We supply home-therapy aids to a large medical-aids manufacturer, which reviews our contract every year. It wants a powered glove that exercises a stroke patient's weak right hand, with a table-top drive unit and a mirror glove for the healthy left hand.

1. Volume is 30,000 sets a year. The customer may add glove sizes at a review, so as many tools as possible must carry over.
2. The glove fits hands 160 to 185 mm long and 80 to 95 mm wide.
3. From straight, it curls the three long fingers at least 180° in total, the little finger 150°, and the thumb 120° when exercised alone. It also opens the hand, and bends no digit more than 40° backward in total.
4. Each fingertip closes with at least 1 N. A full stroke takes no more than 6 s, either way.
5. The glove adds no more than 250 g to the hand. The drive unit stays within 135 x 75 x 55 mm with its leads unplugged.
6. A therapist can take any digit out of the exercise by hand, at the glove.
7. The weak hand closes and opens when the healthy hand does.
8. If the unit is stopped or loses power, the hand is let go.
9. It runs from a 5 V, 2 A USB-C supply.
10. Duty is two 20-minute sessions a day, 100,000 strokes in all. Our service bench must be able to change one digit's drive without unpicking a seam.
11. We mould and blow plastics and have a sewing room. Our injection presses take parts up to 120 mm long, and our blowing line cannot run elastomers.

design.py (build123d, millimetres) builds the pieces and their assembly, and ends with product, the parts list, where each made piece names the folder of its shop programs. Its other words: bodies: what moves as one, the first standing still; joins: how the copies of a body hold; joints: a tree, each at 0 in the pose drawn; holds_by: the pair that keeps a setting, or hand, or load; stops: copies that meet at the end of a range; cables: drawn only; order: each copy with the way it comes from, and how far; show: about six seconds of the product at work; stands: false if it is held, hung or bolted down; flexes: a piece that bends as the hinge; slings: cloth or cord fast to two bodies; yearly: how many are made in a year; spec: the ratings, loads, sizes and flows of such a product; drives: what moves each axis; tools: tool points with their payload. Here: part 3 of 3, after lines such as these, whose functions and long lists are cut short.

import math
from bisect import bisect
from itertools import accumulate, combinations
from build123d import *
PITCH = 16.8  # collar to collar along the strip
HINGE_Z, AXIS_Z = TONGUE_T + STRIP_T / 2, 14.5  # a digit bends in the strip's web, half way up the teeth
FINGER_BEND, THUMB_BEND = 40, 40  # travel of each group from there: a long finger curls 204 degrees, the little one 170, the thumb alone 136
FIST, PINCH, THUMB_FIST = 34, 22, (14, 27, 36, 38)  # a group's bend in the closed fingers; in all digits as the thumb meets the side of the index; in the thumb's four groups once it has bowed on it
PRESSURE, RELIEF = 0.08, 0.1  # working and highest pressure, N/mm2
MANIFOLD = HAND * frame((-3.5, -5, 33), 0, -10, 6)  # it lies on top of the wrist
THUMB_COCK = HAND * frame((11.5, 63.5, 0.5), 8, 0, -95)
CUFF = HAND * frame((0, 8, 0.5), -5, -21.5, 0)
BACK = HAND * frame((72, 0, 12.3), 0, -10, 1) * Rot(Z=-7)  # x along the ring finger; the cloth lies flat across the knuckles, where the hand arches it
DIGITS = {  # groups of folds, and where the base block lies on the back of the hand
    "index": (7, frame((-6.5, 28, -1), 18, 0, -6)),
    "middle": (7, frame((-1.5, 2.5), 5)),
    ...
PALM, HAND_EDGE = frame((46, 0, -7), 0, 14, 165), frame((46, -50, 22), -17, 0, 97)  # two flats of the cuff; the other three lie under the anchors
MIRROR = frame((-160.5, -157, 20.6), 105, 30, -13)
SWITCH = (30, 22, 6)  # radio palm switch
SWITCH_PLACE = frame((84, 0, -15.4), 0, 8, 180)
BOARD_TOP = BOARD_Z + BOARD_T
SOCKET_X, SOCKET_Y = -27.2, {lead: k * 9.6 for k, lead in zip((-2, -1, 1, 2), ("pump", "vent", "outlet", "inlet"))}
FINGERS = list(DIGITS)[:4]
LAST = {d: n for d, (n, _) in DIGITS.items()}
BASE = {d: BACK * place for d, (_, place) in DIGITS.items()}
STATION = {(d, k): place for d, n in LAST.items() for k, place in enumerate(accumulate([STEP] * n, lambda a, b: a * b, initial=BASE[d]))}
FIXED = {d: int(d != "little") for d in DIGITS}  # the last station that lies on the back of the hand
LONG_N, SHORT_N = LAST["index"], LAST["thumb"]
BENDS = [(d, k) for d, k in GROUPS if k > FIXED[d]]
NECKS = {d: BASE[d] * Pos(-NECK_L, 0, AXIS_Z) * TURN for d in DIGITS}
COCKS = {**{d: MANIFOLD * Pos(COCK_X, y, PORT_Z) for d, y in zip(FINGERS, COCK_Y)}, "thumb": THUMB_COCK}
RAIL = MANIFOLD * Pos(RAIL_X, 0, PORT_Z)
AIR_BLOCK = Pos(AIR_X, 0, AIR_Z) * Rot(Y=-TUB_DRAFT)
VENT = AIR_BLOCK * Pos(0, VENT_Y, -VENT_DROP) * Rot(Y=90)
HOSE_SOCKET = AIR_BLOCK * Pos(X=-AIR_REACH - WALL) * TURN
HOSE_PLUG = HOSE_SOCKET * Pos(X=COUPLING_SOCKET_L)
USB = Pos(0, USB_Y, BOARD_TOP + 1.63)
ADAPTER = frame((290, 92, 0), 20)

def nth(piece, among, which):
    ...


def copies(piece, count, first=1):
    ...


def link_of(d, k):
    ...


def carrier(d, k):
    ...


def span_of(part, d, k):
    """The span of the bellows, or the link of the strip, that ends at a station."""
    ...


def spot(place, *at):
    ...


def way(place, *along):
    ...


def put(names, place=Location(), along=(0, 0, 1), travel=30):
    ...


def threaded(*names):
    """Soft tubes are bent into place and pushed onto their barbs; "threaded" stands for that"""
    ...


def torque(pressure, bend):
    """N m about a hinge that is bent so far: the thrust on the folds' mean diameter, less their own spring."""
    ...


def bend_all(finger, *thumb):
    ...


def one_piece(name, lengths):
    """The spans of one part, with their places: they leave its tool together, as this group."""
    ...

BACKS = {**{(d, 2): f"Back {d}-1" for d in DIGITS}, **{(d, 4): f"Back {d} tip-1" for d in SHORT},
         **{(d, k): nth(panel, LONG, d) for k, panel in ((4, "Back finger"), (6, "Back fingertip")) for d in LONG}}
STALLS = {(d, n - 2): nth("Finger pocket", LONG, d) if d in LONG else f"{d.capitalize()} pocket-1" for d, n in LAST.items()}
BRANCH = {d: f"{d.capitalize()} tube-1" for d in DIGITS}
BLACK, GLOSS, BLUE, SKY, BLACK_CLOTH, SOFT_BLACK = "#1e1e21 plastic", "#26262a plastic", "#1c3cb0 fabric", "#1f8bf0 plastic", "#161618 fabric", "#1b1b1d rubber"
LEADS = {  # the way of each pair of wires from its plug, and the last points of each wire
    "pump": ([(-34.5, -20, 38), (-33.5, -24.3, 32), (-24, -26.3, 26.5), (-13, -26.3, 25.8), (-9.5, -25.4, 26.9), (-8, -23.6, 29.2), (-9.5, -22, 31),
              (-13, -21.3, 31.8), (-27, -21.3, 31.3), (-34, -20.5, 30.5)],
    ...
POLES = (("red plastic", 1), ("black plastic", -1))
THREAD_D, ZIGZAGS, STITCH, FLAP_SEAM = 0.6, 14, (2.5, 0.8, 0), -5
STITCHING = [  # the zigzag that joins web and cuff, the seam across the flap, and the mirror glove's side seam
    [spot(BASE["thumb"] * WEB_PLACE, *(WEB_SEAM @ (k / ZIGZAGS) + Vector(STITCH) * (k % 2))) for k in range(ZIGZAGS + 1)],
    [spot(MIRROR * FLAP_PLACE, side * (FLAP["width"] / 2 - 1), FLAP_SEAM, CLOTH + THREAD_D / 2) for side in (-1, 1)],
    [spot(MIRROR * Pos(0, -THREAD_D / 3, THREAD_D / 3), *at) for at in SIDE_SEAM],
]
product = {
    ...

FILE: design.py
    "stops": [{"joint": f"{d} valve", "at": at, "between": [nth("Valve handle", COCKS, d), nth("Valve body", COCKS, d)]} for d in COCKS for at in (0, 90)]
             + [{"joint": f"{d} bend {k}", "at": 0, "between": [carrier(d, k), carrier(d, k - 1)]} for d, k in BENDS],
    # The panels are cloth and fold between their links; the wearer's fingers hold them open.
    "slings": [*[[panel, link_of(d, k - 1), link_of(d, k + reach)] for cloth, reach in ((BACKS, 1), (STALLS, 2)) for (d, k), panel in cloth.items()],
               ["Back web-1", "frame", link_of("thumb", SHORT_N)], ["Back little lap-1", "frame", link_of("little", 1)],
               *[[span_of("strip", d, k), link_of(d, k - 1), link_of(d, k)] for d, k in BENDS]],
    # The pump drives every group of folds. Both torques hold at half travel; in the full fist 0.09 N m is left at 80 kPa and 0.13 at 100.
    # The empty glove closes at 30 kPa, in 2 s; a stiff hand that needs 80 kPa takes 4 s. Vacuum of 40 kPa opens with 0.075 N m and the folds' spring.
    # All five branches have the same 2.2 mm bore, so the thumb moves with the fingers and gets their pressure. It curls beside the index's path,
    # meets the side of the index when both have bent 22 degrees a group, and bows on it in a key grip while the fingers close on.
    "drives": [{"joint": f"{d} bend {k}", "by": [span_of("bellows", d, k), carrier(d, k)], "rated": torque(PRESSURE, FINGER_BEND / 2), "peak": torque(RELIEF, FINGER_BEND / 2),
                "speed": 15} for d, k in BENDS],
    "tools": [{"on": carrier(d, n), "at": spot(STATION[d, n], 5, 0, -10), "payload_kg": 0.1} for d, n in LAST.items()],
    # Supply: one rail, 5 V 2 A from the adapter through the USB-C lead and fuse F1; 1.3 A with the pump, the vent coil and one of the other two on.
    # Pump 0.9 A: switch Q1, socket J2. Outlet solenoid 0.22 A: Q2, J4. Inlet solenoid 0.22 A: Q3, J5. Vent solenoid 0.16 A: Q4, J6. Each has its flyback diode and a two-core lead.
    # The outlet's coil closes the hand, the inlet's opens it, and with neither it is held. Without current the vent valve lets out pressure and vacuum alike.
    # The pump runs only during a stroke, coils that have pulled in are held at half their voltage, and a session ends after 20 minutes.
    # The palm switch sends by radio as the healthy hand closes and as it opens; the receiver on J3 feeds an input of U1, and if no release is heard the hand opens after 9 s.
    # The three keys are touch inputs of U1; the power key stops the pump and drops all three coils.
    # Each lead in the unit has a slack loop, so that the top lifts far enough to unplug it. A shut hand valve lets out the air of its digit.
    "cables": [
        *[{"d": 1, "finish": colour, "through": [["frame", [SOCKET_X - 2, SOCKET_Y[lead] + side, BOARD_TOP + 2.8], [-1, 0, 0]],
                                                   *[["frame", [x + 0.3 * side, y + 0.3 * side, z + 0.5 * side]] for x, y, z in via], *[["frame", list(at)] for at in end]]}
          for lead, (via, ends) in LEADS.items() for (colour, side), end in zip(POLES, ends)],
        {"d": 3.2, "finish": "white plastic", "through": [["frame", spot(USB, 0, 23, 0), [0, 1, 0]], ["frame", [40, 105, 12], [1, 0.4, -0.2]], ["frame", [150, 85, 2], [1, -0.4, 0]], ["frame", spot(ADAPTER, -21, 0, 11), way(ADAPTER, 1, 0, 0)]]},
        *[{"d": THREAD_D, "finish": BLACK_CLOTH, "through": [["frame", at] for at in row]} for row in STITCHING],  # sewing thread
    ],
    "order": [
        put("Tub-1"),
        {"group": "air block", "steps": [put("Air block-1"), put("Relief valve-1", along=(0, -1, 0), travel=8), put("Vent solenoid-1", VENT, (1, 0, 0), 8)]},
        put("@air block", AIR_BLOCK, travel=45), put("Hose socket-1", HOSE_SOCKET, (1, 0, 0), 10),
        {"group": "pump", "steps": [put("Pump-1"), *[put(f"Pump sleeve-{k}", along=(-1, 0, 0), travel=35) for k in (2, 1)], put("Pump tube-1", along=(1, 0, 0), travel=8), put("Pump tube-2", along=(1, 0, 0), travel=8),
                                    put("Outlet solenoid-1", along=(-1, 0, 0), travel=8), put("Inlet solenoid-1", along=(-1, 0, 0), travel=8)]},
        put("@pump", travel=45), *threaded("Pressure tube-1", "Vacuum tube-1"), {"group": "retainer", "steps": [put("Retainer-1"), put("Pad-1", along=(0, 0, -1), travel=8)]}, put("@retainer"), put(copies("Long screw", 2, 5)),
        {"group": "board", "steps": [put("Board-1"), put(["USB socket-1", "Receiver-1", *copies("Lead socket", 4), *copies("Touch spring", 3)], travel=10), put(copies("Lead plug", 4), along=(-1, 0, 0), travel=8)]},
        {"group": "top", "steps": [put("Top frame-1"), put(["Digit lens-1", "Key-1", "Key-2", "Mode key-1"], travel=8), put("Front panel-1", travel=8),
                                   put("@board", along=(0, 0, -1), travel=20), put(copies("Short screw", 4), along=(0, 0, -1), travel=12)]},
        put("@top"), put(copies("Long screw", 4), along=(0, 0, -1), travel=40), put(copies("Foot", 4), along=(0, 0, -1), travel=5),
        {"group": "manifold", "steps": [
            *[{"group": f"{d} valve", "steps": [put([nth("Valve body", COCKS, d), nth("Valve handle", COCKS, d)])]} for d in COCKS],
            put("Distributor-1"), put("Rail plug-1", MANIFOLD, (0, 1, 0), 5), put(copies("Link tube", 4), MANIFOLD, (1, 0, 0), 10),
            put("Manifold base-1", MANIFOLD, (0, 0, -1), 12), put("Manifold cover-1", MANIFOLD, travel=12), put(copies("Short screw", 2, 5), MANIFOLD, (0, 0, -1), 12), put("Label-1", MANIFOLD, travel=5),
            *[put(f"@{d} valve", MANIFOLD, (1, 0, 0), 12) for d in FINGERS], *threaded("Loop tube-1"), put("@thumb valve", THUMB_COCK, (1, 0, 0), 10)]},
        *[one_piece(f"{d} bellows", [(span_of("bellows", d, k), STATION[d, k]) for k in range(n + 1)]) for d, n in LAST.items()],
        *[{"group": f"{d} strip", "steps": [put(span_of("strip", d, k), STATION[d, k], travel=6) for k in range(n, 0, -1)]} for d, n in LAST.items()],
        *[{"group": f"{d} actuator", "steps": [put(f"@{d} bellows"), put(nth("Ferrule", DIGITS, d), NECKS[d], (1, 0, 0), 12),
                                               put(nth("Nipple", DIGITS, d), NECKS[d], (1, 0, 0), 12),
                                               *[put(carrier(d, k), STATION[d, k], travel=24) for k in range(n + 1)]]} for d, n in LAST.items()],
        *[{"group": f"{d} sleeve", "steps": [put(f"@{d} strip"), *[put("Back little lap-1", BASE[d], (0, 0, -1), 8) for _ in range(not FIXED[d])],
                                             *[put(panel, STATION[at], (0, 0, -1), 8) for cloth in (BACKS, STALLS) for at, panel in cloth.items() if at[0] == d]]} for d in DIGITS],
        {"group": "glove", "steps": [
            put("Cuff-1"), put(["Wrist strap-1", "Palm strap-1"], CUFF * PALM, travel=10), put("Tab-1", MANIFOLD, travel=10),
            *[put(f"@{d} sleeve", BASE[d], (0.8, 0, 0.6), 10) for d in DIGITS], put("Back web-1", BACK, (0, 0.6, 0.8), 10), *[put(nth("Anchor", DIGITS, d), BASE[d], travel=8) for d in DIGITS],
            *[put(f"@{d} actuator", STATION[d, LAST[d] // 2], travel=12) for d in DIGITS], put("@manifold", MANIFOLD, travel=15), *threaded(*BRANCH.values())]},
        {"group": "mirror glove", "steps": [put("Mirror palm-1"), put("Switch pocket-1", MIRROR * SWITCH_PLACE, travel=10), put(copies("Fourchette", 3), MIRROR, travel=10),
                                            put("Mirror back-1", MIRROR, travel=10), put("Mirror thumb-1", MIRROR, (0, -1, 0), 10), put("Mirror flap-1", MIRROR, travel=10), put("Binding-1", MIRROR, (-1, 0, 0), 8),
                                            put("Palm switch-1", MIRROR * SWITCH_PLACE, (-1, 0, 0), SWITCH[0] + 2)]},
        put("Hose plug-1", HOSE_PLUG, (1, 0, 0), 8), *threaded("Hose-1"), put("@glove", RAIL, (1, 0, 0), 12),
        put("@mirror glove"), put("USB plug-1", along=(0, 1, 0), travel=10), put("Adapter-1"),
    ],
    "show": [{"light": True, "seconds": 0.2}, {"move": bend_all(PINCH, PINCH), "seconds": 1.5}, {"move": bend_all(FIST, *THUMB_FIST), "seconds": 1.1},
             {"move": bend_all(0, 0), "seconds": 2.6}, {"move": {f"{d} valve": 90 for d in FINGERS}, "seconds": 0.3},
             {"move": bend_all(0, 24), "seconds": 1.6}, {"move": bend_all(0, 0), "seconds": 1.6}, {"move": {f"{d} valve": 0 for d in FINGERS}, "seconds": 0.3}],
    "spec": {
        "grams": 500,
        "volts": 5, "watts": 7,
        "flows": [{"of": "air", "bar": 1, "in": spot(AIR_BLOCK, 0, 2, 0), "out": spot(STATION[d, n], -PITCH / 4, 0, AXIS_Z), "open": {f"{d} valve": 0}, "shut": {f"{d} valve": 90}, "bore": 2} for d, n in LAST.items()],
    },
}
